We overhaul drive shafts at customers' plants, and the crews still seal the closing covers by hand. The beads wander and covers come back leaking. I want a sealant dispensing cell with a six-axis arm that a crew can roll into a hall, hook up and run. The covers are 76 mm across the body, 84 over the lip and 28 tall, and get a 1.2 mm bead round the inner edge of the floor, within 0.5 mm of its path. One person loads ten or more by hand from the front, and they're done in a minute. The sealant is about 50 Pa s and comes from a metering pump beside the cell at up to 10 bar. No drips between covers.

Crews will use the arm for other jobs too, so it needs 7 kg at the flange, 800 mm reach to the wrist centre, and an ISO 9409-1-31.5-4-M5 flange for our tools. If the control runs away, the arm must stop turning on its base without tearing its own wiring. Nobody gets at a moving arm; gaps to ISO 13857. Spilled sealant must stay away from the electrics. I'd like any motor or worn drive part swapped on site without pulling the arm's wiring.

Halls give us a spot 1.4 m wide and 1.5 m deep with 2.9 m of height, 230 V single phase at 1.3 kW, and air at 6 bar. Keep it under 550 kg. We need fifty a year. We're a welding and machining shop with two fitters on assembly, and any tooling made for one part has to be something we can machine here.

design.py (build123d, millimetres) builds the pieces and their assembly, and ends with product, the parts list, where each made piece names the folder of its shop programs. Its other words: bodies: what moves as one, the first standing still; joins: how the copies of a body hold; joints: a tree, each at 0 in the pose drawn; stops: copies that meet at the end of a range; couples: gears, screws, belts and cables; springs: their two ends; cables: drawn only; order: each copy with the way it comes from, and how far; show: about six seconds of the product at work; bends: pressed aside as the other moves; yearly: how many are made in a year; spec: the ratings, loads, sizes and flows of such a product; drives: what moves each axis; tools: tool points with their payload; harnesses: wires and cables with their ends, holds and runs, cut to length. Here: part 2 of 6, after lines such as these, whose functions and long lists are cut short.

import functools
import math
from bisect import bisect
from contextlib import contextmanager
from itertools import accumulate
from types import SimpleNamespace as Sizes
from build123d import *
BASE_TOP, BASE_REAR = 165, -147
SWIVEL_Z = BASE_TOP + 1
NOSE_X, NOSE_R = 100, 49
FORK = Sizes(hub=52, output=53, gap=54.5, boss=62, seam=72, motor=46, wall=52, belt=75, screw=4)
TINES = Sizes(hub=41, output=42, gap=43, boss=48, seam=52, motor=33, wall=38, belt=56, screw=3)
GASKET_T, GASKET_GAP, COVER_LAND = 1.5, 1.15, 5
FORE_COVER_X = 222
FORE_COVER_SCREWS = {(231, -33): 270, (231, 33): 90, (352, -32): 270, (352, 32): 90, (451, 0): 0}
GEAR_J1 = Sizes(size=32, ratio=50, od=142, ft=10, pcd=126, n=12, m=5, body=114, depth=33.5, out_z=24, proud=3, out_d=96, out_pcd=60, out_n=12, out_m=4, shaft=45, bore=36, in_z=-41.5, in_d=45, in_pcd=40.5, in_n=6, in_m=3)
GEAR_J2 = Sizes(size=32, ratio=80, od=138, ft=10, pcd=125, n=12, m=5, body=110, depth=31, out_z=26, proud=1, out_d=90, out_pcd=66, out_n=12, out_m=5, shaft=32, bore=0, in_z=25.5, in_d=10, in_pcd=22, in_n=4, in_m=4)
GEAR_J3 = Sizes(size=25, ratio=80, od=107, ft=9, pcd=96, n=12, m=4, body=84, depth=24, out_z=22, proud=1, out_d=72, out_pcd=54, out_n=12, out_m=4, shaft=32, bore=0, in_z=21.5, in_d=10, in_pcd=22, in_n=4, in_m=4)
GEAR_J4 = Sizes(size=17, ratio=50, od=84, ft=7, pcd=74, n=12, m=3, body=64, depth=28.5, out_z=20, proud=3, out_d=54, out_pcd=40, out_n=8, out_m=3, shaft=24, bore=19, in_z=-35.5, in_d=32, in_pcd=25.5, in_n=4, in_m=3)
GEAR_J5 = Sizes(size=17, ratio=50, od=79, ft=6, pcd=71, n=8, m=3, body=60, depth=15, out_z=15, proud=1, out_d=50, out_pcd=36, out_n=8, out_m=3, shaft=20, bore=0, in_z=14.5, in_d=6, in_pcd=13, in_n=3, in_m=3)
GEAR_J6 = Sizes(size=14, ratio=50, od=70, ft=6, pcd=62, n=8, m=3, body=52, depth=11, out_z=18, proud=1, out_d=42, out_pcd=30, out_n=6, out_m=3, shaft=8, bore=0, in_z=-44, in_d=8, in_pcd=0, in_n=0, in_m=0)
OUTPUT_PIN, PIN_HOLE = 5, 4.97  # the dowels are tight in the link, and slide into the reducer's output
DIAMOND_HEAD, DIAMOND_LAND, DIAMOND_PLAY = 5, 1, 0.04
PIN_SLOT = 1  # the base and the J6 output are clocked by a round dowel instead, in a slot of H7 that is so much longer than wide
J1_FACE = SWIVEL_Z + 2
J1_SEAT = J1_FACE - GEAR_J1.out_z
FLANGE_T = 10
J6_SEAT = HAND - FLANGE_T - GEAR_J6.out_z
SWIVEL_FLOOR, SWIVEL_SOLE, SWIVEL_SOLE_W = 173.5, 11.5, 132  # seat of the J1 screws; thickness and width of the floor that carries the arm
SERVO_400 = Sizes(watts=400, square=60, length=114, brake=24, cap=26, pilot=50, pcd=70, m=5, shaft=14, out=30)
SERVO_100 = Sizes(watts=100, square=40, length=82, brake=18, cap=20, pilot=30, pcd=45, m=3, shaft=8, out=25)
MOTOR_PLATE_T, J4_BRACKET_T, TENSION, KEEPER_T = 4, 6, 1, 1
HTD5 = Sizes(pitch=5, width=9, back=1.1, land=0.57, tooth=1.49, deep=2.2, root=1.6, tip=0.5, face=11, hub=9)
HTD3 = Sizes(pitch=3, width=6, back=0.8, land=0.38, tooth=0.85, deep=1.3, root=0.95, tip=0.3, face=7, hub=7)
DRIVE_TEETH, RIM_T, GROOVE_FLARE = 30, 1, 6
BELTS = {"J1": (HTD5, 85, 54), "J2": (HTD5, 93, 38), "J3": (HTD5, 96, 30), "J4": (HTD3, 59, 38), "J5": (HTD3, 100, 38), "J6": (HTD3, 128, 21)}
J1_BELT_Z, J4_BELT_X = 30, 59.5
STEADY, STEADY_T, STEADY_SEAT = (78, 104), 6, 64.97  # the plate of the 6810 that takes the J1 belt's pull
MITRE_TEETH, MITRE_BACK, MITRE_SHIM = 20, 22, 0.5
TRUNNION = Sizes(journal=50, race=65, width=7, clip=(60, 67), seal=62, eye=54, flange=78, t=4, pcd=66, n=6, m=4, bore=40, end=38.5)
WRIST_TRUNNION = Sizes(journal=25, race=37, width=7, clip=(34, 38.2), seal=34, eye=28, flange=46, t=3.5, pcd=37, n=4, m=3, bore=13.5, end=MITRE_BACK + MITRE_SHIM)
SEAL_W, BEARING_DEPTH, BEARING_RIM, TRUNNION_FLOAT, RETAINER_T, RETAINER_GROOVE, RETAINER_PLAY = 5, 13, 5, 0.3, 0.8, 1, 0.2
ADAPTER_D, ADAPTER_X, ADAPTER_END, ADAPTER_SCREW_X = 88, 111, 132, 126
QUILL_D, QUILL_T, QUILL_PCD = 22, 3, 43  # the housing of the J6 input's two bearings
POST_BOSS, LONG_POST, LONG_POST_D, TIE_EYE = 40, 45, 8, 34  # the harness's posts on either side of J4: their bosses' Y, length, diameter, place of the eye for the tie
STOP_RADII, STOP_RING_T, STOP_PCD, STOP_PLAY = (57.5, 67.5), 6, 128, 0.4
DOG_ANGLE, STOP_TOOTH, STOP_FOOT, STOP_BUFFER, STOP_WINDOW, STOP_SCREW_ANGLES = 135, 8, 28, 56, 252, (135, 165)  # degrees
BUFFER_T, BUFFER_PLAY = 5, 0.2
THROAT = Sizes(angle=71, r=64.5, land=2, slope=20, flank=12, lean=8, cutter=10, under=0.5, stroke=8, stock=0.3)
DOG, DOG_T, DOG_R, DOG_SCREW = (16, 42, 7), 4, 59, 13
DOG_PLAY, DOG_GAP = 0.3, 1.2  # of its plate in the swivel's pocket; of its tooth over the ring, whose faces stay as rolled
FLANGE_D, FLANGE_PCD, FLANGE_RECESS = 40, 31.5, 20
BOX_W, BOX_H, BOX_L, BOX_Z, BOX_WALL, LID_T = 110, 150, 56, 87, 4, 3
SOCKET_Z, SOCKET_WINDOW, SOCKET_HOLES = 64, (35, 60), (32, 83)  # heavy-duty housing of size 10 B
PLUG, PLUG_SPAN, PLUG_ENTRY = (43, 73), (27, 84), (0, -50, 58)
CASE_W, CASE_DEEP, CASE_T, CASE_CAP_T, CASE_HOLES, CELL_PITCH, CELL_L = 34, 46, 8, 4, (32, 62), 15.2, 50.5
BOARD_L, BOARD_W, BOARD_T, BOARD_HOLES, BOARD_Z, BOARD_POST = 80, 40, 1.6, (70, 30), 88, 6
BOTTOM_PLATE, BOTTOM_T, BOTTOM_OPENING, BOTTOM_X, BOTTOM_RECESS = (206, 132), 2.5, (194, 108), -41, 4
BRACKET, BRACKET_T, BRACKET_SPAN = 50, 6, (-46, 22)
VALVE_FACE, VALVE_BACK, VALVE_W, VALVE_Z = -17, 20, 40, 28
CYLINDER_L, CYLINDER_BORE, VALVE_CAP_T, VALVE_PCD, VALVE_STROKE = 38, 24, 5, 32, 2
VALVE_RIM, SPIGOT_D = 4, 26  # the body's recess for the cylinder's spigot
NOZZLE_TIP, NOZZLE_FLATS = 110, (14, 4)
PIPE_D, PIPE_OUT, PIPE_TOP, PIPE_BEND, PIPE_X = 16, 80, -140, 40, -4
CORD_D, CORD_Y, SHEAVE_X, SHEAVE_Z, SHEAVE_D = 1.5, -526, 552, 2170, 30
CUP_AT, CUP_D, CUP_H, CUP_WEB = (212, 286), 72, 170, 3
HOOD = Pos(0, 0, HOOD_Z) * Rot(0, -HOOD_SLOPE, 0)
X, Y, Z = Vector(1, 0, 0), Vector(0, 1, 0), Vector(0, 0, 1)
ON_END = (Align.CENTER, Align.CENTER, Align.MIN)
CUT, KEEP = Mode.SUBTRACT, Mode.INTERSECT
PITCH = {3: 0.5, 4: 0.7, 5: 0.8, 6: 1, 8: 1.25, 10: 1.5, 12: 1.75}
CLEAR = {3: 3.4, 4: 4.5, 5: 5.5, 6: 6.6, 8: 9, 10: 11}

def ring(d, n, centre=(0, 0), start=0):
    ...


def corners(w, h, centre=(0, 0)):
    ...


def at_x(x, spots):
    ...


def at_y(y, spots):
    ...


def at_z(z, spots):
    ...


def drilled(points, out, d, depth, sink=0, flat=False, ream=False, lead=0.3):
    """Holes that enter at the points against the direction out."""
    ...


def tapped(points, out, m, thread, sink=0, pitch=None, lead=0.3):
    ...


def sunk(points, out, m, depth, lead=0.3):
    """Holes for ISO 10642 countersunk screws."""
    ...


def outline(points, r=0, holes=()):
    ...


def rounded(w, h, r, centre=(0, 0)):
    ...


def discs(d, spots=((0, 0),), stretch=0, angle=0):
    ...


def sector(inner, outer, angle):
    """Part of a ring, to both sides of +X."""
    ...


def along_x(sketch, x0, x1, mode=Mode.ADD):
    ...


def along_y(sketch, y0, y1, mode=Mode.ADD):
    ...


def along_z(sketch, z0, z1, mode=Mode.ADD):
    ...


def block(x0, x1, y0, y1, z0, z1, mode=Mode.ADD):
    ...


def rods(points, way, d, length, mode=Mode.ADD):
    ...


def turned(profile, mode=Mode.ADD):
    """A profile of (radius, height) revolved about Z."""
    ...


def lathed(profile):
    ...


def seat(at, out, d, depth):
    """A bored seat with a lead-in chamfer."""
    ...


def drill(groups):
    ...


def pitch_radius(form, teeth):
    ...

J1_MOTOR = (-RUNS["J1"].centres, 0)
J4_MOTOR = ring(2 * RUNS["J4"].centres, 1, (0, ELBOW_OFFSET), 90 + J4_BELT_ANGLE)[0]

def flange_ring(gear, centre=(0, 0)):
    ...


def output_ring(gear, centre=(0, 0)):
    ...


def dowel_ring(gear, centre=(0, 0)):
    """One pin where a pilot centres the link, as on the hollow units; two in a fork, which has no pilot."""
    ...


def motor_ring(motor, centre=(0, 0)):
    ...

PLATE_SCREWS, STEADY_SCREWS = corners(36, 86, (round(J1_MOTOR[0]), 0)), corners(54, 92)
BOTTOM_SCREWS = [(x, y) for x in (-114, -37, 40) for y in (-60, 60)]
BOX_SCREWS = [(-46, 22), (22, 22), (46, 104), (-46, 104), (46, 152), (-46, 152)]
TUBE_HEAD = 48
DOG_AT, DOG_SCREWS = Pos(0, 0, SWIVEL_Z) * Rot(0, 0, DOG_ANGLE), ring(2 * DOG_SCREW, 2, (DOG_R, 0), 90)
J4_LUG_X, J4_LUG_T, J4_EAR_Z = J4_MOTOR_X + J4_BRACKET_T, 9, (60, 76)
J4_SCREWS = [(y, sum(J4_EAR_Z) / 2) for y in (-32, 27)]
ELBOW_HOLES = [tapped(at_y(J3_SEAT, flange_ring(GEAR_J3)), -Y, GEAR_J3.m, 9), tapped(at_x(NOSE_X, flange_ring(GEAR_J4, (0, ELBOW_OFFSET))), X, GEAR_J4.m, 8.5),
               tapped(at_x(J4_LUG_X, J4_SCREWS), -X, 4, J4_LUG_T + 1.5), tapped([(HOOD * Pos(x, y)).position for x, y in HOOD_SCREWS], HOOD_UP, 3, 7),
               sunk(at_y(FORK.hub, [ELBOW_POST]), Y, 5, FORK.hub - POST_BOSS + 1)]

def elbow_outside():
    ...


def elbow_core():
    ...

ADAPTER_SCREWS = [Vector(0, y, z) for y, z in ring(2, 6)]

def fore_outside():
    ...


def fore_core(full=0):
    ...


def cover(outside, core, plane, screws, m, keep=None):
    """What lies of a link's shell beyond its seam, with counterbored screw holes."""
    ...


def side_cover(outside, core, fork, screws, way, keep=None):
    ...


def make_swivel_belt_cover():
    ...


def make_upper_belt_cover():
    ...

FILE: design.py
@functools.cache
def make_forearm_right_cover():
    return side_cover(fore_outside(), fore_core(), TINES, FORE_COVER_SCREWS, -1, (FORE_COVER_X, 480, -80, 80, -60, 60))


def mirrored(piece):
    with BuildPart() as other:
        mirror(piece, about=Plane.XZ)
    return other.part


def make_swivel_cable_cover():
    return mirrored(make_swivel_belt_cover())


def make_upper_cable_cover():
    return mirrored(make_upper_belt_cover())


def make_forearm_left_cover():
    return mirrored(make_forearm_right_cover())


@functools.cache
def make_elbow_hood():
    return cover(elbow_outside(), elbow_core(), Plane(HOOD), ELBOW_HOLES[3].points, 3)


def gasket(shell, plane):
    """A flat seal with the outline of a cover's rim."""
    rim = max(plane.to_local_coords(shell).faces().filter_by(Plane.XY), key=lambda face: face.area)
    with BuildPart() as seal:
        extrude(Pos(0, 0, -rim.center().Z) * rim, GASKET_T, dir=Z)
    return seal.part


def make_swivel_gasket():
    return gasket(make_swivel_belt_cover(), Plane.XZ)


def make_upper_gasket():
    return gasket(make_upper_belt_cover(), Plane.XZ)


def make_forearm_gasket():
    return gasket(make_forearm_right_cover(), Plane.XZ)


def make_hood_gasket():
    return gasket(make_elbow_hood(), Plane(HOOD))


def make_lid_gasket():
    with BuildPart() as seal:
        along_z(rounded(BOX_W, BOX_H, BOX_WALL + 1, (0, BOX_Z)), 0, GASKET_T)
        along_z(rounded(BOX_W - 3 * BOX_WALL, BOX_H - 3 * BOX_WALL, 2, (0, BOX_Z)), 0, GASKET_T, CUT)
    return seal.part


def make_bottom_gasket():
    with BuildPart() as seal:
        along_z(rounded(*BOTTOM_PLATE, 16, (BOTTOM_X, 0)), 0, GASKET_T)
        along_z(rounded(*BOTTOM_OPENING, 12, (BOTTOM_X - 2, 0)), 0, GASKET_T, CUT)
        rods(at_z(0, BOTTOM_SCREWS), Z, CLEAR[3], GASKET_T, CUT)
    return seal.part


# ================================================================ Bought drive units
def thread(m, a, b, male=False, pitch=None):
    return {"male": male, "d": m, "pitch": pitch or PITCH[m], "from": list(a), "to": list(b)}


def reducer_housing(g):
    """Circular spline, outer race of the crossed roller bearing and end cover."""
    r, top, teeth, race, neck = g.body / 2, g.out_z - g.proud, g.size * 1.27 + 0.2, g.out_d / 2 + 0.15, max(g.shaft, 16) / 2 + 0.15
    with BuildPart() as housing:
        turned([(neck, -g.depth), (r - 0.8, -g.depth), (r, 0.8 - g.depth), (r, 0), (g.od / 2, 0), (g.od / 2, g.ft), (r, g.ft), (r, top - 0.5), (r - 0.5, top), (race, top), (race, g.ft),
                (teeth + 1.5, g.ft), (teeth + 1.5, -g.depth / 4), (teeth, -g.depth / 4), (teeth, 2.5 - g.depth), (neck, 2.5 - g.depth)])
        rods(at_z(0, flange_ring(g)), Z, CLEAR[g.m], g.ft, CUT)
        if not g.in_n:
            rods(at_z(-g.depth, ring(QUILL_PCD, 3)), Z, 3, 7, CUT)
        if g is GEAR_J1:  # counterbored and tapped holes in turn
            rods(at_z(g.ft, flange_ring(g)), -Z, 2 * g.m - 0.5, g.m, CUT)
            rods(at_z(0, ring(STOP_PCD, g.n)), Z, g.m, g.ft, CUT)
    return housing.part


def reducer_output(g):
    """Flexspline cup on the bearing's inner ring."""
    r, cup, neck = g.out_d / 2, g.size * 1.27, g.shaft / 2 + 0.15 * bool(g.in_n)
    floor = g.out_z - 2 * g.out_m - 2
    with BuildPart() as output:
        turned([(neck, floor), (cup - 0.8, floor), (cup - 0.8, 3 - g.depth), (cup, 3 - g.depth), (cup, g.ft - 0.3), (min(cup, r), g.ft - 0.2), (min(cup, r), g.ft + 0.2), (r, g.ft + 0.3), (r, g.out_z - 0.4), (r - 0.4, g.out_z), (neck, g.out_z)])
        rods(at_z(g.out_z, output_ring(g)), -Z, g.out_m, 2 * g.out_m + 1, CUT)
        along_z(discs(OUTPUT_PIN, dowel_ring(g), PIN_SLOT if g is GEAR_J6 else 0), g.out_z - 7, g.out_z, CUT)
    return output.part


def reducer_input(g):
    """Wave generator on its shaft."""
    r, cam, low, high = g.shaft / 2, g.size * 1.27 - 1, 3.5 - g.depth, -g.depth / 4
    way = Z * math.copysign(1, -g.in_z)
    with BuildPart() as generator:
        start, end = min(g.in_z, -g.depth), g.out_z - 0.5 if g.in_n else g.ft - 3
        turned([(g.bore / 2, start), (r, start), (r, low), (cam, low), (cam, high), (r, high), (r, end), (g.bore / 2, end)])
        if g.bore:
            turned([(g.bore / 2, g.in_z), (g.in_d / 2, g.in_z), (g.in_d / 2, -g.depth - 0.4), (g.bore / 2, -g.depth - 0.4)])
        elif g.in_n:
            rods([Z * g.in_z], -Z, g.in_d, 3, CUT)
        else:  # shoulder for the bearing, flat for the mitre gear
            rods([Z * low], -Z, 16, g.depth + low - 1)
            rods([Z * low], -Z, 10.4, g.depth + low)
            block(r - 0.5, r + 1, -r, r, g.in_z, MITRE_BACK - J6_SEAT - 1, CUT)
        if g.in_n:
            rods(at_z(g.in_z, ring(g.in_pcd, g.in_n)), way, g.in_m, 2.5 * g.in_m - 2.2, CUT)
    return generator.part


def servo_stator(s):
    end = s.brake + s.cap - s.length
    with BuildPart() as case:
        along_z(rounded(s.square, s.square, s.square / 10), -9, 0)
        along_z(rounded(s.square, s.square, s.square / 4), end, -9)
        rods([Z * 0], Z, s.pilot, 2.5)
        rods([Z * (end + 2)], Z, s.square / 2 + 1, -end - 10, CUT)
        rods([Z * end], Z, s.shaft + 0.3, s.length, CUT)
        rods(at_z(0, motor_ring(s)), -Z, s.m, 9, CUT)
    return case.part


def servo_rotor(s):
    """Shaft with magnets, brake disc and code disc; the 14 shaft has a DIN 6885 key, the 8 shaft a flat."""
    end = s.brake + s.cap - s.length
    with BuildPart() as rotor:
        rods([Z * (s.cap - s.length - 4)], Z, s.shaft, s.length - s.cap + 4 + s.out)
        rods([Z * (end + 3)], Z, s.square / 2, -end - 12)
        rods([Z * (end - 5)], Z, 0.7 * s.square, 3)
        rods([Z * (s.cap - s.length - 4)], Z, 0.45 * s.square, 1)
        if s.shaft > 10:
            block(0, s.shaft / 2 + 2, -2.49, 2.49, s.out - 17, s.out - 1)
        else:
            block(-s.shaft, 0.5 - s.shaft / 2, -5, 5, s.out - 16, s.out, CUT)
    return rotor.part


def servo_brake(s):
    end = s.brake + s.cap - s.length
    with BuildPart() as brake:
        along_z(rounded(s.square - 1, s.square - 1, s.square / 4), end - s.brake, end)
        rods([Z * end], -Z, 0.7 * s.square + 2, 5.3, CUT)
        rods([Z * end], -Z, s.shaft + 0.3, s.brake, CUT)
    return brake.part


def servo_sockets(s):
    """Mouths of the power socket and the encoder socket."""
    return at_x(s.square / 2 - 2, [(y, s.cap / 2 - s.length) for y in (-6.5, 6.5)])


def servo_encoder(s):
    power, signal = servo_sockets(s)
    with BuildPart() as cap:
        r = s.square / 2 - 4
        turned([(0, -s.length), (r - 2, -s.length), (r, 2 - s.length), (r, s.cap - s.length), (0, s.cap - s.length)])
        block(0, power.X, -13.5, 13.5, power.Z - 6, power.Z + 6)
        rods([Z * (s.cap - s.length)], -Z, 0.45 * s.square + 2, 5, CUT)
        along_x(rounded(10.2, 7.2, 0, (power.Y, power.Z)), power.X - 6, power.X, CUT)
        along_x(rounded(10.4, 4.5, 0, (signal.Y, signal.Z)), power.X - 3, power.X, CUT)
    return cap.part


def timing_belt(run):
    form, lean = run.form, run.lean

    def spot(s, out):
        for length, place in ((run.run, lambda u: complex(u, run.r1 + out) * complex(math.cos(lean), -math.sin(lean))),
                              (run.r2 * (math.pi - 2 * lean), lambda u: run.centres + (run.r2 + out) * complex(math.sin(lean + u / run.r2), math.cos(lean + u / run.r2))),
                              (run.run, lambda u: run.centres - complex(u, run.r2 + out) * complex(math.cos(lean), math.sin(lean))),
                              (math.inf, lambda u: (run.r1 + out) * complex(math.sin(lean - u / run.r1), -math.cos(lean - u / run.r1)))):
            if s <= length:
                return place(s).real, place(s).imag
            s -= length

    flank = [(1.29, 0), (1.07, 0.09), (1, 0.38), (0.7, 1.09)]  # in tooth radii, from the root's fillet up
    tooth = [*((-u, h) for u, h in flank), (0, 1.38), *flank[::-1]]
    inside = [spot((k + 0.5) * form.pitch + u * form.tooth, -form.land - h * form.tooth) for k in range(run.teeth) for u, h in tooth]
    wrap = run.r2 * (math.pi - 2 * lean)
    a, b, c, d = (spot(s, form.back) for s in (0, run.run, run.run + wrap, 2 * run.run + wrap))
    with BuildPart() as belt:
        with BuildLine() as back:
            Line(a, b)
            ThreePointArc(b, (run.centres + run.r2 + form.back, 0), c)
            Line(c, d)
            ThreePointArc(d, (-run.r1 - form.back, 0), a)
        extrude(Pos(0, 0, -form.width / 2) * Face(back.wire(), [Wire.make_polygon(inside)]), form.width, dir=Z)
    return belt.part


def sleeve(bore, d, length):
    return lathed([(bore / 2, 0), (d / 2, 0), (d / 2, length), (bore / 2, length)])


def retaining_ring(bore, d):
    with BuildPart() as clip:
        add(sleeve(bore, d, RETAINER_T))
        block(0, d, -d / 12, d / 12, 0, RETAINER_T, CUT)
    return clip.part


def bearing_inner(bore, d, width):
    return sleeve(bore, bore + 0.32 * (d - bore), width)


def bearing_outer(bore, d, width):
    return sleeve(bore + 0.32 * (d - bore) + 0.1, d, width)


def floating_ring(outer):
    """A ring of the 6810. The balls, which keep the two rings together, are drawn as a ridge"""
    t, gap = TRUNNION, 0.05 * outer
    back, r = (t.race if outer else t.journal) / 2, t.journal / 2 + 2.4 + gap
    return lathed([(back, 0), (r, 0), (r, 2 - gap), (r + 2, 2 - gap), (r + 2, t.width - 2 + gap), (r, t.width - 2 + gap), (r, t.width), (back, t.width)])


def lip_seal(shaft, d, width):
    r, out = shaft / 2, d / 2
    return lathed([(out, 0), (out, width), (r + 1, width), (r - 0.2, 1.5), (r + 0.6, 0.5), (r + 1.6, 0.5), (r + 2, width - 1.5), (out - 1.5, width - 1.5), (out - 1.5, 0)])


def make_j1_face_seal():
    r = GEAR_J1.od / 2 + 1.5
    return lathed([(r - 4.5, 0), (r, 0), (r, 4), (r - 3.2, 4), (r - 2.2, 6.6), (r - 3.2, 6.6), (r - 4.5, 3.5)])


def make_mitre_gear():
    """Module 1, with its cone's apex at the origin."""
    # The pair's left-hand and right-hand spiral teeth are drawn straight
    r, slant = MITRE_TEETH / 2, math.sqrt(0.5)
    flank = [(-1.4, 0.92), (0, 0.72), (1, 0.32)]
    heel = [Vector(r + h * slant, side * w, r - h * slant) for side in (1, -1) for h, w in flank[::side]]
    root, toe = (r - 1.25 * slant, r + 1.25 * slant), 0.7
    with BuildPart() as gear:
        turned([(4, root[1] * toe), (root[0] * toe, root[1] * toe), root, (8, root[1] + 1.2), (8, MITRE_BACK - 1), (5.2, MITRE_BACK - 1), (5.2, MITRE_BACK), (4, MITRE_BACK)])
        with PolarLocations(0, MITRE_TEETH):
            add(Solid.make_loft([Wire.make_polygon([p * k for p in heel]) for k in (toe + 0.005, 0.995)], ruled=True))
        rods([Z * (MITRE_BACK - 5)], X, 3, 9, CUT)
    return gear.part


# ================================================================ Made drive parts
def tip_radius(form, teeth):
    return round(pitch_radius(form, teeth) - form.land, 2)

def pulley_blank(form, teeth, bore, hub, neck, rim):
    """Profile from the hub's end up: neck, flange, toothed face."""
    r, top = tip_radius(form, teeth), neck + RIM_T + form.face
    return [(bore / 2, 0), *([(hub / 2, 0), (hub / 2, neck)] if neck else []), (r + rim, neck), (r + rim, neck + RIM_T), (r, neck + RIM_T), (r, top), (bore / 2, top)]


def groove_flank(form, teeth):
    """Half of the groove that lies on +X: its bottom, and the ends of its root's arc, its flared flank and its tip's arc."""
    r, flare = tip_radius(form, teeth), math.radians(GROOVE_FLARE)
    up, across = Vector(math.cos(flare), math.sin(flare)), Vector(-math.sin(flare), math.cos(flare))
    low = X * (r - form.deep + form.root) + across * form.root
    high = low + up * (math.sqrt((r - form.tip) ** 2 - (low.dot(across) + form.tip) ** 2) - low.dot(up))
    return X * (r - form.deep), low, high, (high + across * form.tip) * (r / (r - form.tip))


def grooves(form, teeth, z):
    bottom, low, high, tip = groove_flank(form, teeth)
    with BuildSketch() as groove:
        with BuildLine():
            RadiusArc(bottom, low, form.root)
            Line(low, high)
            RadiusArc(high, tip, -form.tip)
            Polyline(tip, tip + X, (tip.X + 1, 0))
            mirror(about=Plane.XZ)
        make_face()
    with BuildSketch() as gaps:
        with PolarLocations(0, teeth):
            add(groove.sketch)
    along_z(gaps.sketch, z, z + form.face, CUT)


def drive_pulley(form, motor):
    blank = pulley_blank(form, DRIVE_TEETH, motor.shaft, 2 * motor.shaft + 2, form.hub, motor.pilot / 2 - 0.2 - tip_radius(form, DRIVE_TEETH))
    m = 4 if motor.shaft > 10 else 3
    return Sizes(form=form, teeth=DRIVE_TEETH, blank=blank, z=form.hub + RIM_T, holes=[], cross=[tapped([Vector(-motor.shaft - 1, 0, form.hub / 2)], -X, m, motor.shaft / 2 + 3)])


def input_pulley(axis, gear, neck):
    """Screwed to a reducer's input, on a spigot; a hollow one has a recess instead."""
    form, _, teeth = BELTS[axis]
    top = neck + RIM_T + form.face
    if gear.bore:
        bore = gear.bore - 6 * (gear is GEAR_J1)
        blank = [(bore / 2, 2), (gear.in_d / 2, 2), (gear.in_d / 2, 0), *pulley_blank(form, teeth, bore, gear.in_d + 4, neck, 1.7)[1:]]
    else:
        blank = [(0, -2), (gear.in_d / 2 - 0.3, -2), (gear.in_d / 2 - 0.01, -1.7), (gear.in_d / 2 - 0.01, 0), *pulley_blank(form, teeth, 0, gear.shaft, neck, 1.7)[1:]]
    spots = at_z(top, ring(gear.in_pcd, gear.in_n))
    holes = [drilled(spots, Z, CLEAR[gear.in_m], top + 0.5)]
    if gear is GEAR_J1:  # journal and shoulder for the 6810, next to the teeth
        r, shoulder = TRUNNION.journal / 2, neck - 2
        blank[4:5] = [(blank[3][0], shoulder - 10), (r, shoulder - 8), (r, shoulder), (r + 1.5, shoulder), (r + 1.5, neck)]
        holes = [drilled(spots, Z, 6, top - 27.5, flat=True), drilled(at_z(2, ring(gear.in_pcd, gear.in_n)), -Z, CLEAR[3], 27)]
    return Sizes(form=form, teeth=teeth, blank=blank, z=neck + RIM_T, top=top, holes=holes, cross=[])


FORK_NECK, J6_TEETH = FORK.belt - FORK.output + 0.5 - HTD5.face / 2 - RIM_T, BELTS["J6"][2]
PULLEYS = {"Large drive pulley": drive_pulley(HTD5, SERVO_400), "Small drive pulley": drive_pulley(HTD3, SERVO_100),
           "J1 pulley": input_pulley("J1", GEAR_J1, J1_SEAT + GEAR_J1.in_z + 2 - J1_BELT_Z - HTD5.face / 2 - RIM_T),
           "J2 pulley": input_pulley("J2", GEAR_J2, FORK_NECK), "J3 pulley": input_pulley("J3", GEAR_J3, FORK_NECK),
           "J4 pulley": input_pulley("J4", GEAR_J4, NOSE_X + GEAR_J4.in_z + 2 - J4_BELT_X - HTD3.face / 2 - RIM_T),
           "J5 pulley": input_pulley("J5", GEAR_J5, TINES.belt - TINES.output + 0.5 - HTD3.face / 2 - RIM_T),
           "J6 pulley": Sizes(form=HTD3, teeth=J6_TEETH, blank=pulley_blank(HTD3, J6_TEETH, 8, 0, 0, 1.7), z=RIM_T, holes=[],
                              cross=[tapped([Vector(tip_radius(HTD3, J6_TEETH), 0, RIM_T + HTD3.face / 2)], X, 3, 7)])}


KEYWAY, SHAFT_FLAT = (5, SERVO_400.shaft / 2 + 2.3), 3.5  # DIN 6885


def pulley(p, keyway=False):
    with BuildPart() as wheel:
        turned(p.blank)
        grooves(p.form, p.teeth, p.z)
        drill(p.holes + p.cross)
        if keyway:
            block(0, KEYWAY[1], -KEYWAY[0] / 2, KEYWAY[0] / 2, 0, 30, CUT)
    return wheel.part


def make_large_drive_pulley():
    return pulley(PULLEYS["Large drive pulley"], keyway=True)


def make_small_drive_pulley():
    return pulley(PULLEYS["Small drive pulley"])


def make_j1_pulley():
    return pulley(PULLEYS["J1 pulley"])


def make_j2_pulley():
    return pulley(PULLEYS["J2 pulley"])


def make_j3_pulley():
    return pulley(PULLEYS["J3 pulley"])


def make_j4_pulley():
    return pulley(PULLEYS["J4 pulley"])


def make_j5_pulley():
    return pulley(PULLEYS["J5 pulley"])


def make_j6_pulley():
    return pulley(PULLEYS["J6 pulley"])


def pulley_cheek(p, gear):
    with BuildPart() as disc:
        along_z(discs(2 * round(tip_radius(p.form, p.teeth) + 1.7)), 0, RIM_T)
        rods(at_z(0, ring(gear.in_pcd, gear.in_n)), Z, CLEAR[gear.in_m], RIM_T, CUT)
    return disc.part


def make_j2_pulley_flange():
    return pulley_cheek(PULLEYS["J2 pulley"], GEAR_J2)


def make_j3_pulley_flange():
    return pulley_cheek(PULLEYS["J3 pulley"], GEAR_J3)


def make_j5_pulley_flange():
    return pulley_cheek(PULLEYS["J5 pulley"], GEAR_J5)


def trunnion_profile(t, fork, inside):
    """Z = 0 is the face that bears on the cheek. The journal is g6: its bearing floats on it, and it draws out by hand."""
    end, step, j, p = t.end - fork.boss, fork.gap - fork.boss, t.journal / 2 - 0.01, t.eye / 2 - TRUNNION_FLOAT
    return [(j - 0.5, end), (j, end + 1), (j, step), (p - 0.4, step), (p, step + 0.4), (p, 0), (t.flange / 2, 0), (t.flange / 2, t.t - 0.5), (t.flange / 2 - 0.5, t.t), *inside(t.t, end, t.bore / 2)]


def guide_profile(bore, d, head, head_t, length):
    return [(bore / 2, 0.6 - length), (bore / 2 + 1, -length), (d / 2, -length), (d / 2, 0), (head / 2 - 0.3, 0), (head / 2 - 0.1, 0.3), (head / 2 - 0.1, head_t), (bore / 2 + 2, head_t), (bore / 2, head_t - 3)]


CROSS_COLLAR = TINES.boss + WRIST_TRUNNION.t
CROSS_FLATS = [(MITRE_BACK - 14, MITRE_BACK - 2), (CROSS_COLLAR + 2, CROSS_COLLAR + 14)]
SEAT_688 = 15.99 / 2  # 16 N7
ADAPTER_FACE = NOSE_X + GEAR_J4.out_z - ADAPTER_X
ADAPTER_L = ADAPTER_END - ADAPTER_X
QUILL_L = J6_SEAT - GEAR_J6.depth - MITRE_BACK - MITRE_SHIM
PISTON_Z, PISTON_T, SPRING_SEAT = 22, 5, 10
# The rolling diaphragm has a bead at each edge: the outer lies in the body's groove, the inner between two discs on the poppet.
DIAPHRAGM_T, DIAPHRAGM_HOLE, PINCH, BEAD, BEAD_GROOVE = 0.8, 4, 0.6, (1.6, 2), (2, 1)
DISC_D, DISC_T, DISC_RECESS, FOLD_D, FOLD_H, FOLD_ROOF = 11, 3, 8.5, 17, 3.8, 6.5
DISC_LOW, DISC_HIGH = (DIAPHRAGM_T / 2 + way * (PINCH / 2 + DISC_T) for way in (-1, 1))
# The poppet shuts from the outlet's side. Its cone never leaves the throat, and leads the land in;
# the land runs the last SUCK_BACK of the stroke there, and so draws 28 mm3 back from the nozzle.
THROAT_D, OUTLET_D, SEAT_DEEP, SUCK_BACK, POPPET_HEAD, POPPET_NECK, POPPET_CONE, DRIVER_SLOT = 6, 10, 12, 1, 3, 3.5, 2, 1.5
NECK_Z = SUCK_BACK + POPPET_CONE - SEAT_DEEP
STEM_R, VALVE_PLUG_L, VALVE_PLUG_HEAD = THROAT_D / 2 - 0.03, 17, (14, 2)
VALVE_SCREWS = ring(VALVE_PCD, 4, start=45)
AIR_SEAT = Vector(0, VALVE_W / 2 - 0.8, PISTON_Z + PISTON_T + 3)
AIR_HOLES = [drilled([AIR_SEAT + Y * 0.8], Y, 10, 0.8, flat=True), tapped([AIR_SEAT], Y, 5, 5.3), drilled([AIR_SEAT], Y, 2.5, 12)]
# Turned pieces: profile, holes along the axis, holes across it.
ROUNDS = {
    "Trunnion": (trunnion_profile(TRUNNION, FORK, lambda top, end, r: [(r + 4, top), (r + 1.2, top - 1.2), (r, top - 4), (r, end + 3), (r + 1, end + 1), (r + 3, end)]),
                 [drilled(at_z(TRUNNION.t, ring(TRUNNION.pcd, TRUNNION.n)), Z, CLEAR[TRUNNION.m], TRUNNION.t + 0.5)], []),
    "Wrist trunnion": (trunnion_profile(WRIST_TRUNNION, TINES, lambda top, end, r: [(8.3, top), (SEAT_688, top - 0.3), (SEAT_688, top - 5), (r, top - 5), (r, end + 5), (SEAT_688, end + 5), (SEAT_688, end + 0.3), (8.3, end)]),
                       [drilled(at_z(WRIST_TRUNNION.t, ring(WRIST_TRUNNION.pcd, WRIST_TRUNNION.n)), Z, CLEAR[WRIST_TRUNNION.m], WRIST_TRUNNION.t + 0.5)], []),
    "Cross shaft": ([(0, 8.5), (3.6, 8.5), (4, 8.9), (4, CROSS_COLLAR), (5.2, CROSS_COLLAR), (5.2, CROSS_COLLAR + 1), (3.99, CROSS_COLLAR + 1), (3.99, CROSS_COLLAR + 8.4), (3.7, CROSS_COLLAR + 9), (0, CROSS_COLLAR + 9)], [], []),
    "J6 quill": ([(8.3, 0), (GEAR_J6.body / 2 - 0.01, 0), (GEAR_J6.body / 2 - 0.01, QUILL_T - 0.4), (GEAR_J6.body / 2 - 0.4, QUILL_T), (QUILL_D / 2, QUILL_T), (QUILL_D / 2, QUILL_L), (8.3, QUILL_L), (SEAT_688, QUILL_L - 0.3),
                  (SEAT_688, QUILL_L - 5), (6.75, QUILL_L - 5), (6.75, 5), (SEAT_688, 5), (SEAT_688, 0.3)], [sunk(at_z(QUILL_T, ring(QUILL_PCD, 3)), Z, 3, QUILL_T + 0.5)], []),
    "Forearm adapter": ([(38.5, 0), (ADAPTER_D / 2 - 0.01, 0), (ADAPTER_D / 2 - 0.01, ADAPTER_L - 0.6), (ADAPTER_D / 2 - 0.6, ADAPTER_L), (32, ADAPTER_L), (32, ADAPTER_FACE + 5), (13, ADAPTER_FACE + 5), (13, ADAPTER_FACE),
                         (GEAR_J4.out_d / 2, ADAPTER_FACE), (GEAR_J4.out_d / 2, ADAPTER_FACE - 2), (38, ADAPTER_FACE - 2), (38, 0.5)],
                        [drilled(at_z(ADAPTER_FACE + 5, output_ring(GEAR_J4)), Z, CLEAR[3], 6), drilled(at_z(ADAPTER_FACE + 5, dowel_ring(GEAR_J4)), Z, PIN_HOLE, 6.5, ream=True)],
                        [tapped([Vector(w.Y, w.Z) * ADAPTER_D / 2 + Z * (ADAPTER_SCREW_X - ADAPTER_X)], Vector(w.Y, w.Z), 4, 9) for w in ADAPTER_SCREWS]),
    "J1 guide tube": (guide_profile(22, 26, TUBE_HEAD, SWIVEL_FLOOR - J1_FACE, J1_FACE - 23), [], []),
    "J4 guide tube": (guide_profile(14, 17.5, 26, 5, NOSE_X + GEAR_J4.out_z - 51), [], []),
    "Tool flange": ([(0, -2 - FLANGE_T), (3.7, -2 - FLANGE_T), (3.99, -1.7 - FLANGE_T), (3.99, -FLANGE_T), (FLANGE_D / 2, -FLANGE_T), (FLANGE_D / 2, -0.5), (FLANGE_D / 2 - 0.5, 0), (FLANGE_RECESS / 2 + 0.5, 0), (FLANGE_RECESS / 2, -0.5), (FLANGE_RECESS / 2, -6), (0, -6)],
                    [drilled(at_z(0, output_ring(GEAR_J6)), Z, CLEAR[3], FLANGE_T + 0.5), drilled(at_z(0, output_ring(GEAR_J6)), Z, 6, 4, flat=True),
                     tapped(at_z(0, ring(FLANGE_PCD, 4, start=45)), Z, 5, FLANGE_T + 2), drilled(at_z(0, dowel_ring(GEAR_J6)), Z, 5, FLANGE_T + 1.5, ream=True)], []),
    "Valve cylinder": ([(FOLD_D / 2 + 0.5, PINCH), (SPIGOT_D / 2 - 0.3, PINCH), (SPIGOT_D / 2 - 0.01, PINCH + 0.4), (SPIGOT_D / 2 - 0.01, VALVE_RIM), (VALVE_W / 2, VALVE_RIM), (VALVE_W / 2, CYLINDER_L),
                        (CYLINDER_BORE / 2 + 0.5, CYLINDER_L), (CYLINDER_BORE / 2, CYLINDER_L - 1.5), (CYLINDER_BORE / 2, SPRING_SEAT + 5), (7.5, SPRING_SEAT + 5), (7.5, SPRING_SEAT), (3, SPRING_SEAT), (3, FOLD_ROOF),
                        (FOLD_D / 2, FOLD_ROOF), (FOLD_D / 2, PINCH + 0.5)],
                       [drilled(at_z(CYLINDER_L, VALVE_SCREWS), Z, CLEAR[3], CYLINDER_L - VALVE_RIM + 0.5)],
                       [drilled([Vector(VALVE_W / 2, 0, FOLD_ROOF - 0.9)], X, 1.5, 12), drilled([Vector(VALVE_W / 2, 0, SPRING_SEAT + 2.5)], X, 2, 13)]),  # weep hole behind the diaphragm, vent of the spring's room
    "Clamp disc": ([(DISC_RECESS / 2, 0), (DISC_D / 2 - 0.4, 0), (DISC_D / 2, 0.4), (DISC_D / 2, DISC_T), (DIAPHRAGM_HOLE / 2 + 0.05, DISC_T), (DIAPHRAGM_HOLE / 2 + 0.05, BEAD_GROOVE[1] / 2), (DISC_RECESS / 2, BEAD_GROOVE[1] / 2)], [], []),
    "Valve cap": ([(0, -5), (CYLINDER_BORE / 2 - 0.5, -5), (CYLINDER_BORE / 2 - 0.05, -4.5), (CYLINDER_BORE / 2 - 0.05, 0), (VALVE_W / 2, 0), (VALVE_W / 2, VALVE_CAP_T - 0.5), (VALVE_W / 2 - 0.5, VALVE_CAP_T), (0, VALVE_CAP_T)],
                  [drilled(at_z(VALVE_CAP_T, VALVE_SCREWS), Z, CLEAR[3], VALVE_CAP_T + 0.5)], []),
    "Valve piston": ([(0, DISC_HIGH), (STEM_R - 0.2, DISC_HIGH), (STEM_R, DISC_HIGH + 0.3), (STEM_R, SPRING_SEAT + VALVE_STROKE), (5, SPRING_SEAT + VALVE_STROKE), (5, PISTON_Z), (CYLINDER_BORE / 2 - 0.05, PISTON_Z),
                      (CYLINDER_BORE / 2 - 0.05, PISTON_Z + PISTON_T), (0, PISTON_Z + PISTON_T)], [tapped([Z * DISC_HIGH], -Z, 3, 7)], []),
    "Valve poppet": ([(0, -SEAT_DEEP - POPPET_HEAD), (4, -SEAT_DEEP - POPPET_HEAD), (4, -SEAT_DEEP), (STEM_R, -SEAT_DEEP), (STEM_R, DISC_LOW), (DIAPHRAGM_HOLE / 2, DISC_LOW), (DIAPHRAGM_HOLE / 2, DISC_HIGH),
                      (1.5, DISC_HIGH), (1.5, DISC_HIGH + 5.1), (1.1, DISC_HIGH + 5.5), (0, DISC_HIGH + 5.5)], [], []),
    "Valve plug": ([(0, 0), (VALVE_PLUG_HEAD[0] / 2 - 0.2, 0), (VALVE_PLUG_HEAD[0] / 2 - 0.2, VALVE_PLUG_HEAD[1]), (OUTLET_D / 2 - 0.04, VALVE_PLUG_HEAD[1]), (OUTLET_D / 2 - 0.04, VALVE_PLUG_L - 0.5), (OUTLET_D / 2 - 0.5, VALVE_PLUG_L), (0, VALVE_PLUG_L)], [], []),
    "Nozzle holder": ([(1.75, -9), (3.3, -9), (4, -8.3), (4, 0), (8, 0), (8, 10), (5, 20), (3, 20), (3, 26.5), (2.5, 27), (1.75, 27)], [], []),
    "Long post": ([(0, 0), (LONG_POST_D / 2, 0), (LONG_POST_D / 2, LONG_POST), (0, LONG_POST)], [tapped([Z * 0], -Z, 5, 10)], [drilled([Vector(0, LONG_POST_D / 2, TIE_EYE)], Y, 4, LONG_POST_D + 1)]),
    "Cord sheave": ([(4.05, 0), (SHEAVE_D / 2, 0), (SHEAVE_D / 2, 9.8), (4.05, 9.8)], [], []),
    "Cup holder": ([(3.3, 0), (CUP_D / 2 + 4, 0), (CUP_D / 2 + 4, 24), (CUP_D / 2 + 1.3, 24), (CUP_D / 2 + 0.3, 23), (CUP_D / 2 + 0.3, 8), (12, 8), (12, CUP_WEB), (3.3, CUP_WEB)], [], []),
}
# Grooves: root diameter, start, width.
GROOVES = {"Valve piston": [(21.6, PISTON_Z + 1.5, 2)], "Valve cap": [(21.6, -3.5, 2)], "Valve plug": [(7.6, 10, 2)], "Valve poppet": [(2.3, DISC_HIGH, 1), (POPPET_NECK, NECK_Z, 5)],
           "Nozzle holder": [(6.6, -2, 2), (5, 20, 1.5)], "Cord sheave": [(SHEAVE_D - 6, 3.4, 3)]}


def round_piece(name):
    profile, holes, cross = ROUNDS[name]
    with BuildPart() as piece:
        turned(profile)
        for d, z, width in GROOVES.get(name, []):
            turned([(d / 2, z), (d / 2 + 5, z), (d / 2 + 5, z + width), (d / 2, z + width)], CUT)
        drill(holes + cross)
    return piece.part


def make_trunnion():
    return round_piece("Trunnion")


def make_wrist_trunnion():
    return round_piece("Wrist trunnion")


def make_cross_shaft():
    with BuildPart() as shaft:
        turned(ROUNDS["Cross shaft"][0])
        for z0, z1 in CROSS_FLATS:  # for the set screws of gear and pulley
            block(SHAFT_FLAT, 6, -5, 5, z0, z1, CUT)
    return shaft.part


def make_j6_quill():
    return round_piece("J6 quill")


def make_forearm_adapter():
    return round_piece("Forearm adapter")


def make_j1_guide_tube():
    return round_piece("J1 guide tube")


def make_j4_guide_tube():
    return round_piece("J4 guide tube")


def keeper(gear, bore):
    """The washer of a reducer's output screws, which also shuts in the head of its guide tube."""
    with BuildPart() as washer:
        along_z(discs(gear.out_pcd + 8), 0, KEEPER_T)
        rods([Z * 0], Z, bore, KEEPER_T, CUT)
        rods(at_z(0, output_ring(gear)), Z, CLEAR[gear.out_m], KEEPER_T, CUT)
    return washer.part


def make_j1_keeper():
    return keeper(GEAR_J1, 32)


def make_j4_keeper():
    return keeper(GEAR_J4, 22)


def make_tool_flange():
    return round_piece("Tool flange")


def make_j1_motor_plate():
    with BuildPart() as plate:
        along_z(rounded(64, 102, 10), 0, MOTOR_PLATE_T)
        rods([Z * 0], Z, SERVO_400.pilot + 0.3, MOTOR_PLATE_T, CUT)
        rods(at_z(0, motor_ring(SERVO_400)), Z, CLEAR[5], MOTOR_PLATE_T, CUT)
        along_z(discs(CLEAR[5], [(x - round(J1_MOTOR[0]), y) for x, y in PLATE_SCREWS], 3 * TENSION), 0, MOTOR_PLATE_T, CUT)
    return plate.part


def make_j1_bearing_plate():
    with BuildPart() as plate:
        along_z(rounded(*STEADY, 10), 0, STEADY_T)
        seat(Z * STEADY_T, Z, STEADY_SEAT, STEADY_T + 1)
        rods(at_z(0, STEADY_SCREWS), Z, 6, STEADY_T, CUT)
    return plate.part


STOP_HIGH, DOG_HIGH = (SWIVEL_Z - J1_SEAT - GEAR_J1.ft - less for less in (STOP_PLAY, STOP_RING_T + DOG_GAP))
STOP_RING_HOLES = sunk(at_z(STOP_RING_T, [ring(STOP_PCD, 1, start=way * angle)[0] for way in (1, -1) for angle in STOP_SCREW_ANGLES[::way]]), Z, 5, STOP_RING_T + 0.5)
DOG_PLATE, DOG_HOLES = (DOG[0] - DOG_PLAY, DOG[1] - DOG_PLAY, DOG[2]), sunk(at_z(0, DOG_SCREWS), -Z, 5, DOG_T + 0.5)
DOG_TOOTH = [(x, way * x * math.tan(math.radians(STOP_TOOTH / 2))) for way in (-1, 1) for x in (DOG_R + DOG_PLATE[0] / 2, STOP_RADII[0])[::way]]


def throat_line(way, inside, flank=THROAT.flank):
    """Flank, land and flank of a throat, from the block's side on, so far inside its top edge."""
    slope = math.radians(THROAT.slope)
    land = Vector(THROAT.r - inside, THROAT.land / 2 + inside * math.tan(slope / 2))
    root = land + Vector(math.sin(slope), math.cos(slope)) * flank
    return [Vector(p.X, way * side * p.Y).rotate(Axis.Z, way * THROAT.angle) for p, side in ((root, -1), (land, -1), (land, 1), (root, 1))]


def throat_path(way):
    """The dovetail cutter's way along the near flank and the land."""
    return throat_line(way, THROAT.cutter / 2 - (STOP_RING_T + THROAT.under) * math.tan(math.radians(THROAT.lean)), THROAT.stroke)[:3]


def stop_ring_blank():
    with BuildSketch() as blank:
        Circle(GEAR_J1.od / 2 + 1.2)
        Circle(STOP_RADII[1] + 0.3, mode=CUT)
        add(sector(GEAR_J1.body / 2 + 0.2, GEAR_J1.od / 2, 360 - STOP_WINDOW), rotation=180)
        for way in (1, -1):
            add(outline(throat_line(way, THROAT.stock)[::-way]))
    return blank.sketch


def make_stop_ring():
    with BuildPart() as stop_ring:
        along_z(stop_ring_blank(), 0, STOP_RING_T)
        for path in map(throat_path, (1, -1)):
            for start, end in zip(path, path[1:]):
                with BuildSketch(Plane.XY.offset(-THROAT.under)):
                    SlotCenterPoint((start + end) / 2, end, THROAT.cutter)
                extrude(amount=STOP_RING_T + 2 * THROAT.under, taper=THROAT.lean, mode=CUT)
        drill([STOP_RING_HOLES])
    return stop_ring.part


def make_stop_block():
    with BuildPart() as stop_block:
        along_z(sector(*STOP_RADII, STOP_FOOT), 0, STOP_RING_T)
        along_z(sector(*STOP_RADII, STOP_TOOTH), STOP_RING_T, STOP_HIGH)
    return stop_block.part


def make_stop_buffer():
    """Its nose is tapered to lie in the throat's mouth."""
    with BuildPart() as buffer:
        along_z(sector(*STOP_RADII, STOP_BUFFER).rotate(Axis.Z, (STOP_FOOT + STOP_BUFFER) / 2), 0, BUFFER_T)
        along_z(outline(throat_line(1, BUFFER_PLAY)), 0, BUFFER_T, CUT)
    return buffer.part


def make_stop_dog():
    """Its plate lies flush in the swivel's pocket, above Z = 0."""
    with BuildPart() as dog:
        along_z(rounded(*DOG_PLATE, (DOG_R, 0)), 0, DOG_T)
        along_z(outline(DOG_TOOTH), -DOG_HIGH, 0)
        drill([DOG_HOLES])
    return dog.part


# The bracket lies flat on two milled lugs of the elbow, and slides up in its slots to tension the belt.
J4_BRACKET = [(-38, J4_EAR_Z[0]), (-25, J4_EAR_Z[0]), (-25, 52), (16, 52), (16, J4_EAR_Z[0]), (33, J4_EAR_Z[0]), (33, J4_EAR_Z[1]), (16, J4_EAR_Z[1]), (16, 92), (-25, 92), (-25, J4_EAR_Z[1]), (-38, J4_EAR_Z[1])]
J4_BRACKET_HOLES = drilled(at_z(J4_BRACKET_T, motor_ring(SERVO_100, J4_MOTOR)), Z, CLEAR[3], J4_BRACKET_T + 0.5)


def make_j4_motor_bracket():
    with BuildPart() as bracket:
        along_z(outline(J4_BRACKET, 3), 0, J4_BRACKET_T)
        rods(at_z(0, [J4_MOTOR]), Z, SERVO_100.pilot + 0.2, J4_BRACKET_T, CUT)
        along_z(discs(CLEAR[4], J4_SCREWS, 2 * TENSION, 90), 0, J4_BRACKET_T, CUT)
        drill([J4_BRACKET_HOLES])
    return bracket.part


BOTTOM_PLATE_HOLES = [sunk(at_z(0, BOTTOM_SCREWS), -Z, 3, 3)]


def make_bottom_plate():
    with BuildPart() as plate:
        along_z(rounded(*BOTTOM_PLATE, 16, (BOTTOM_X, 0)), 0, BOTTOM_T)
        drill(BOTTOM_PLATE_HOLES)
    return plate.part


SOCKET_AT = (BASE_REAR - BOX_L / 2, SOCKET_Z)
CASE_AT, CASE_CAP_SCREWS = (BASE_REAR - BOX_L / 2, 0), [(0, -21), (0, 21)]
BOX_TOP = BOX_Z + BOX_H / 2
BOX_HOLES = [tapped(at_y(-BOX_W / 2, corners(*SOCKET_HOLES, SOCKET_AT)), -Y, 4, BOX_WALL + 1.5), tapped(at_y(-BOX_W / 2, [(SOCKET_AT[0], z) for z in (121, 140)]), -Y, 10, BOX_WALL + 2, pitch=1),
             tapped(at_y(BOX_W / 2, corners(*SOCKET_HOLES, SOCKET_AT)), Y, 4, BOX_WALL + 1.5), tapped(at_z(BOX_TOP, [(CASE_AT[0], 44)]), Z, 5, BOX_WALL + 2),
             tapped(at_z(BOX_TOP, corners(*CASE_HOLES, CASE_AT)), Z, 3, BOX_WALL + 1)]
BOARD_SCREWS = corners(*BOARD_HOLES, (0, BOARD_Z))
LID_HOLES = [tapped(at_z(LID_T, BOARD_SCREWS), Z, 3, LID_T + 1)]


def make_connector_box():
    with BuildPart() as box:
        along_x(rounded(BOX_W, BOX_H, BOX_WALL + 1, (0, BOX_Z)), BASE_REAR - BOX_L, BASE_REAR)
        along_x(rounded(BOX_W - 2 * BOX_WALL, BOX_H - 2 * BOX_WALL, 1, (0, BOX_Z)), BASE_REAR - BOX_L, BASE_REAR, CUT)
        along_y(rounded(*SOCKET_WINDOW, 4, SOCKET_AT), -BOX_W / 2, BOX_W / 2, CUT)
        along_z(rounded(CASE_W + 1, CASE_W + 1, 4, CASE_AT), BOX_TOP - BOX_WALL, BOX_TOP, CUT)
        drill(BOX_HOLES)
    return box.part


def make_battery_lid():
    with BuildPart() as lid:
        along_z(rounded(BOX_W, BOX_H, BOX_WALL + 1, (0, BOX_Z)), 0, LID_T)
        rods(at_z(0, BOX_SCREWS), Z, CLEAR[4], LID_T, CUT)
        drill(LID_HOLES)
    return lid.part


def make_battery_board():
    with BuildPart() as board:
        along_z(rounded(BOARD_L, BOARD_W, 0), 0, BOARD_T)
        rods(at_z(0, corners(*BOARD_HOLES)), Z, 3.2, BOARD_T, CUT)
    return board.part


def make_battery_holder():
    with BuildPart() as holder:
        along_z(rounded(CASE_W, CASE_W, 4), -CASE_DEEP, 0)
        along_z(rounded(44, 72, 4), 0, CASE_T)
        rods(at_z(CASE_T, corners(CELL_PITCH, CELL_PITCH)), -Z, 14.6, CELL_L, CUT)
        rods(at_z(0, corners(*CASE_HOLES)), Z, CLEAR[3], CASE_T, CUT)
        rods(at_z(0, CASE_CAP_SCREWS), Z, 3, CASE_T, CUT)
    return holder.part


def make_battery_cap():
    with BuildPart() as cap:
        along_z(rounded(44, 52, 4), CASE_T, CASE_T + CASE_CAP_T)
        rods(at_z(CASE_T, CASE_CAP_SCREWS), Z, CLEAR[3], CASE_CAP_T, CUT)
    return cap.part


def socket_insert(mode):
    along_z(rounded(SOCKET_WINDOW[0] - 1, SOCKET_WINDOW[1] - 1, 4), -8, PLUG_SPAN[0] + 10, mode)
    along_z(rounded(SOCKET_WINDOW[0], 20, 0), PLUG_SPAN[0] + 6, PLUG_SPAN[0] + 8, mode)  # catches for the hood's latch


def make_arm_socket():
    with BuildPart() as socket:
        along_z(rounded(PLUG[0], 93, 4), 0, 4)
        along_z(rounded(*PLUG, 6), 4, PLUG_SPAN[0])
        socket_insert(Mode.ADD)
        rods(at_z(0, corners(*SOCKET_HOLES)), Z, CLEAR[4], 4, CUT)
    return socket.part


def make_arm_plug():
    with BuildPart() as hood:
        along_z(rounded(*PLUG, 6), *PLUG_SPAN)
        fillet(hood.faces().sort_by(Axis.Z)[-1].edges(), 5)
        socket_insert(CUT)
        rods([PLUG_ENTRY], Y, 30, 14)
    return hood.part


def make_long_post():
    return round_piece("Long post")


def standoff(m, length, stud):
    with BuildPart() as post:
        with BuildSketch():
            RegularPolygon({3: 5.5, 5: 8}[m] / 2, 6, major_radius=False)
        extrude(amount=length)
        rods([Z * 0], -Z, m, stud)
        rods([Z * length], -Z, m, min(length - 1, 2 * m), CUT)
    return post.part

def fitting(m, stud, flats, nut, d, length, bore):
    """Glands, bulkhead sockets and push-in fittings: a threaded stud, a hexagon and a round body."""
    with BuildPart() as body:
        with BuildSketch():
            RegularPolygon(flats / 2, 6, major_radius=False)
        extrude(amount=nut)
        turned([(0, -stud), (m / 2, -stud), (m / 2, 0), (d / 2, 0.01), (d / 2, length - 1), (d / 2 - 1, length), (0, length)])
        rods([Z * length], -Z, bore, length + stud, CUT)
    return body.part


def screw(kind, m, length):
    head, high = {"ISO4762": ({3: 5.5, 4: 7, 5: 8.5, 6: 10, 8: 13, 10: 16}[m], m), "ISO7380": ({3: 5.7, 4: 7.6, 5: 9.5, 6: 10.5}.get(m, 14), 0.55 * m), "ISO10642": (2.24 * m, 0), "ISO4026": (m, 0)}[kind]
    r = head / 2
    crown = {"ISO4762": [(m / 2, 0), (r, 0), (r, 0.9 * m), (0.9 * r, m)], "ISO7380": [(m / 2, 0), (r, 0), (r, 0.15 * high), (0.9 * r, 0.4 * high), (0.45 * r, high)], "ISO10642": [(m / 2, -0.62 * m), (r, 0)], "ISO4026": [(r, 0)]}[kind]
    with BuildPart() as fastener:
        turned([(0, -length), (0.39 * m, -length), (m / 2, 0.11 * m - length), *crown, (0, high)])
        with BuildSketch(Plane.XY.offset(high)):
            RegularPolygon({"ISO4762": 0.4, "ISO4026": 0.25}.get(kind, 0.31) * m, 6, major_radius=False)
        extrude(amount=-0.45 * m, mode=CUT)
    return fastener.part


def pin(d, length):
    return lathed([(0, 0), (d / 2 - 0.3, 0), (d / 2, 0.5), (d / 2, length - 0.5), (d / 2 - 0.3, length), (0, length)])


def pull_dowel(length):
    with BuildPart() as dowel:
        add(pin(OUTPUT_PIN, length))
        rods([Z * 0], Z, 3, 6, CUT)
    return dowel.part


def diamond_pin(d, length):
    """A round shank with a pulling thread, and a head that bears only on its lands at +Y and -Y."""
    r, shank = (d - DIAMOND_PLAY) / 2, length - DIAMOND_HEAD
    with BuildPart() as locator:
        turned([(0, 0), (d / 2 - 0.3, 0), (d / 2, 0.5), (d / 2, shank), (r, shank), (r, length - 1), (r - 0.5, length), (0, length)])
        relief = outline([(DIAMOND_LAND / 2, -r), (d, -r), (d, r), (DIAMOND_LAND / 2, r), (d / 3, 0)])
        for angle in (0, 180):
            along_z(Rot(0, 0, angle) * relief, shank, length, CUT)
        rods([Z * 0], Z, 3, 4, CUT)
    return locator.part


def o_ring(bore, cord):
    with BuildPart() as seal:
        Torus((bore + cord) / 2, cord / 2)
    return seal.part


# ================================================================ Dispensing valve
VALVE_MOUNT, SENSOR_MOUNT = corners(24, 24, (0, VALVE_Z)), [(-35, 28), (-35, 44)]
VALVE_PINS = ring(29, 2, (0, VALVE_Z))  # dowels, tight in the body, that bring the nozzle back to its taught point
VALVE_AXIS = Plane((VALVE_FACE, 0, VALVE_Z), x_dir=Z, z_dir=-X).location
VALVE_BOTTOM = VALVE_Z + VALVE_W / 2
BRACKET_HOLES = [sunk(at_z(BRACKET_T, ring(FLANGE_PCD, 4, start=45)), Z, 5, BRACKET_T + 1), drilled(at_z(0, dowel_ring(GEAR_J6)), -Z, PIN_HOLE, BRACKET_T + 1, ream=True),
                 drilled(at_x(VALVE_BACK + BRACKET_T, VALVE_MOUNT), X, CLEAR[5], BRACKET_T + 1), drilled(at_x(VALVE_BACK + BRACKET_T, SENSOR_MOUNT), X, CLEAR[3], BRACKET_T + 1),
                 drilled(at_x(VALVE_BACK + BRACKET_T, VALVE_PINS), X, OUTPUT_PIN, BRACKET_T + 1, ream=True)]
PIPE_SOCKET, PIPE_WALL, NOZZLE_SEAL = 6, 4, 1.2
VALVE_MOUTH, VALVE_REAR = at_x(VALVE_FACE, [(0, VALVE_Z)]), at_x(VALVE_BACK, [(0, VALVE_Z)])
CHAMBER = (20, 8)  # under the diaphragm
LEAD_ANGLE, LEAD_L, LEAD_EDGE = 15, 2, 0.3  # the outlet's lead-in for the plug's O-ring, to ISO 3601-2
LEAD_R = OUTLET_D / 2 + LEAD_L * math.tan(math.radians(LEAD_ANGLE))
VALVE_BORES = [drilled(at_x(VALVE_FACE + CHAMBER[1], [(0, VALVE_Z)]), -X, THROAT_D, SEAT_DEEP - CHAMBER[1] + 2, ream=True), drilled(VALVE_REAR, X, OUTLET_D, VALVE_BACK - VALVE_FACE - SEAT_DEEP, flat=True), drilled(VALVE_REAR, X, *VALVE_PLUG_HEAD, flat=True)]
VALVE_HOLES = [drilled(at_x(VALVE_BACK, VALVE_PINS), X, PIN_HOLE, 8.5, ream=True), drilled(at_x(VALVE_FACE + CHAMBER[1], [(8.2, VALVE_Z)]), -X, 3, 6),
               tapped(at_x(VALVE_FACE - VALVE_RIM, ring(VALVE_PCD, 4, (0, VALVE_Z), 45)), -X, 3, 9), tapped(at_x(VALVE_BACK, VALVE_MOUNT), X, 5, 8),
               drilled([Z * VALVE_BOTTOM], Z, 3, VALVE_W / 2), tapped([Z * VALVE_BOTTOM], Z, 8, 10.5, pitch=1), drilled([Z * VALVE_BOTTOM], Z, 12, NOZZLE_SEAL, flat=True),
               drilled([Vector(PIPE_X, VALVE_W / 2, VALVE_Z)], Y, 4, 12), drilled([Vector(PIPE_X, VALVE_W / 2, VALVE_Z)], Y, PIPE_D + 0.2, PIPE_SOCKET, flat=True)]
PIPE_START = VALVE_W / 2 - PIPE_SOCKET
HEEL = VALVE_BACK + BRACKET_T
BRACKET_SECTION = [(HEEL, 0), (HEEL, BRACKET), (VALVE_BACK, BRACKET), (VALVE_BACK, BRACKET_T), (HEEL - BRACKET, BRACKET_T), (HEEL - BRACKET, 0)]
PISTON_KEY = drilled(at_z(PISTON_Z + PISTON_T, ring(14, 2)), Z, 2.5, 2.5)  # for a pin spanner


def make_valve_bracket():
    with BuildPart() as bracket:
        along_y(outline(BRACKET_SECTION), *BRACKET_SPAN)
        drill(BRACKET_HOLES)
    return bracket.part


def make_valve_body():
    with BuildPart() as body:
        along_x(rounded(VALVE_W, VALVE_W, 0, (0, VALVE_Z)), VALVE_FACE - VALVE_RIM, VALVE_BACK)
        seat(VALVE_MOUTH[0] - X * VALVE_RIM, -X, SPIGOT_D, VALVE_RIM)
        add(Plane(VALVE_MOUTH[0], z_dir=X) * sleeve(SPIGOT_D - 2 * BEAD_GROOVE[0], SPIGOT_D, BEAD_GROOVE[1]), mode=CUT)
        rods(VALVE_MOUTH, X, *CHAMBER, CUT)
        for bore in VALVE_BORES:
            drill([bore])
        with Locations(Plane(VALVE_REAR[0], z_dir=-X).offset(VALVE_PLUG_HEAD[1])):
            Cone(LEAD_R, OUTLET_D / 2, LEAD_L, align=ON_END, mode=CUT)
        fillet(body.faces().filter_by(GeomType.CONE).sort_by(Axis.X)[-1].edges().filter_by(GeomType.CIRCLE), LEAD_EDGE)
        drill(VALVE_HOLES)
    return body.part


def make_valve_cylinder():
    with BuildPart() as cylinder:
        add(round_piece("Valve cylinder"))
        drill(AIR_HOLES)
    return cylinder.part


def make_valve_cap():
    return round_piece("Valve cap")


def make_valve_piston():
    with BuildPart() as piston:
        add(round_piece("Valve piston"))
        drill([PISTON_KEY])
    return piston.part


def make_valve_poppet():
    with BuildPart() as poppet:
        add(round_piece("Valve poppet"))
        turned([(POPPET_NECK / 2, NECK_Z), (STEM_R, NECK_Z - POPPET_CONE), (STEM_R + 1, NECK_Z)], CUT)
        block(-5, 5, -DRIVER_SLOT / 2, DRIVER_SLOT / 2, -SEAT_DEEP - POPPET_HEAD, 1 - SEAT_DEEP - POPPET_HEAD, CUT)
    return poppet.part


def make_valve_plug():
    return round_piece("Valve plug")


def make_nozzle_holder():
    across, start = NOZZLE_FLATS
    with BuildPart() as holder:
        add(round_piece("Nozzle holder"))
        for way in (1, -1):
            block(way * across / 2, way * across, -across, across, start, 20, CUT)
    return holder.part


def make_diaphragm():
    """Its fold rolls between disc and cylinder, and carries 1.2 N/mm at 10 bar."""
    # The ply of polyester fabric that is moulded in from bead to bead is left out
    t, (wide, high), hole = DIAPHRAGM_T, BEAD, DIAPHRAGM_HOLE / 2
    inner, outer, rim = DISC_D / 2 + 0.05, FOLD_D / 2 - 0.05, (SPIGOT_D - BEAD_GROOVE[0]) / 2 - 0.1
    bends = {(inner + t, 0): 1.3, (inner + t, FOLD_H - t): 0.6, (outer - t, FOLD_H - t): 0.6, (outer - t, 0): 1.3, (rim, 0): 0, (rim, t): 0,
             (outer, t): 0.5, (outer, FOLD_H): 1.4, (inner, FOLD_H): 1.4, (inner, t): 0.5, (hole + wide / 2, t): 0, (hole + wide / 2, 0): 0}
    with BuildSketch() as bead:
        Rectangle(wide, high)
        chamfer(bead.vertices(), 0.4)
    with BuildPart() as diaphragm:
        with BuildSketch(Plane.XZ) as half:
            add(outline(list(bends)))
            for corner, r in bends.items():
                if r:
                    fillet(half.vertices().sort_by_distance(corner)[0], r)
            with Locations((hole + wide / 2, t / 2), (rim, t - high / 2)):
                add(bead.sketch)
        revolve(axis=Axis.Z)
    return diaphragm.part


def make_clamp_disc():
    return round_piece("Clamp disc")


# The spring shuts the valve with 46 N, and the sealant's pressure on the diaphragm helps it. Air at 6 bar holds it open with 271 N, against 213 N at 10 bar.
# A bead of 1.2 at 110 mm/s takes 7 bar of a sealant of 50 Pa s.
SPRING_D, SPRING_WIRE, SPRING_COILS, SPRING_FREE, SPRING_FITTED = 14, 1.4, 3, 19, PISTON_Z - SPRING_SEAT


def make_valve_spring():
    return sleeve(SPRING_D - 2 * SPRING_WIRE, SPRING_D, SPRING_FITTED)


def make_feed_pipe():
    with BuildPart() as pipe:
        with BuildLine(Plane.YZ.offset(PIPE_X)):
            FilletPolyline((PIPE_START, VALVE_Z), (PIPE_OUT, VALVE_Z), (PIPE_OUT, PIPE_TOP), radius=PIPE_BEND)
        with BuildSketch(Plane((PIPE_X, PIPE_START, VALVE_Z), z_dir=Y)):
            Circle(PIPE_D / 2)
            Circle(PIPE_D / 2 - PIPE_WALL, mode=CUT)
        sweep()
    return pipe.part


def make_needle():
    length = NOZZLE_TIP - VALVE_BOTTOM - 20
    return lathed([(3, 0), (5, 0), (5, 10), (2.5, 16), (2.3, 22), (0.9, length), (0.6, length), (0.6, length - 1), (1.75, 22), (1.75, 8), (3, 8)])


def make_hose_coupling():
    return lathed([(PIPE_D / 2, -16), (11, -16), (11, 4), (12, 4), (12, 14), (17, 18), (17, 50), (15, 50), (15, 22), (3, 20), (3, 0), (PIPE_D / 2, 0)])
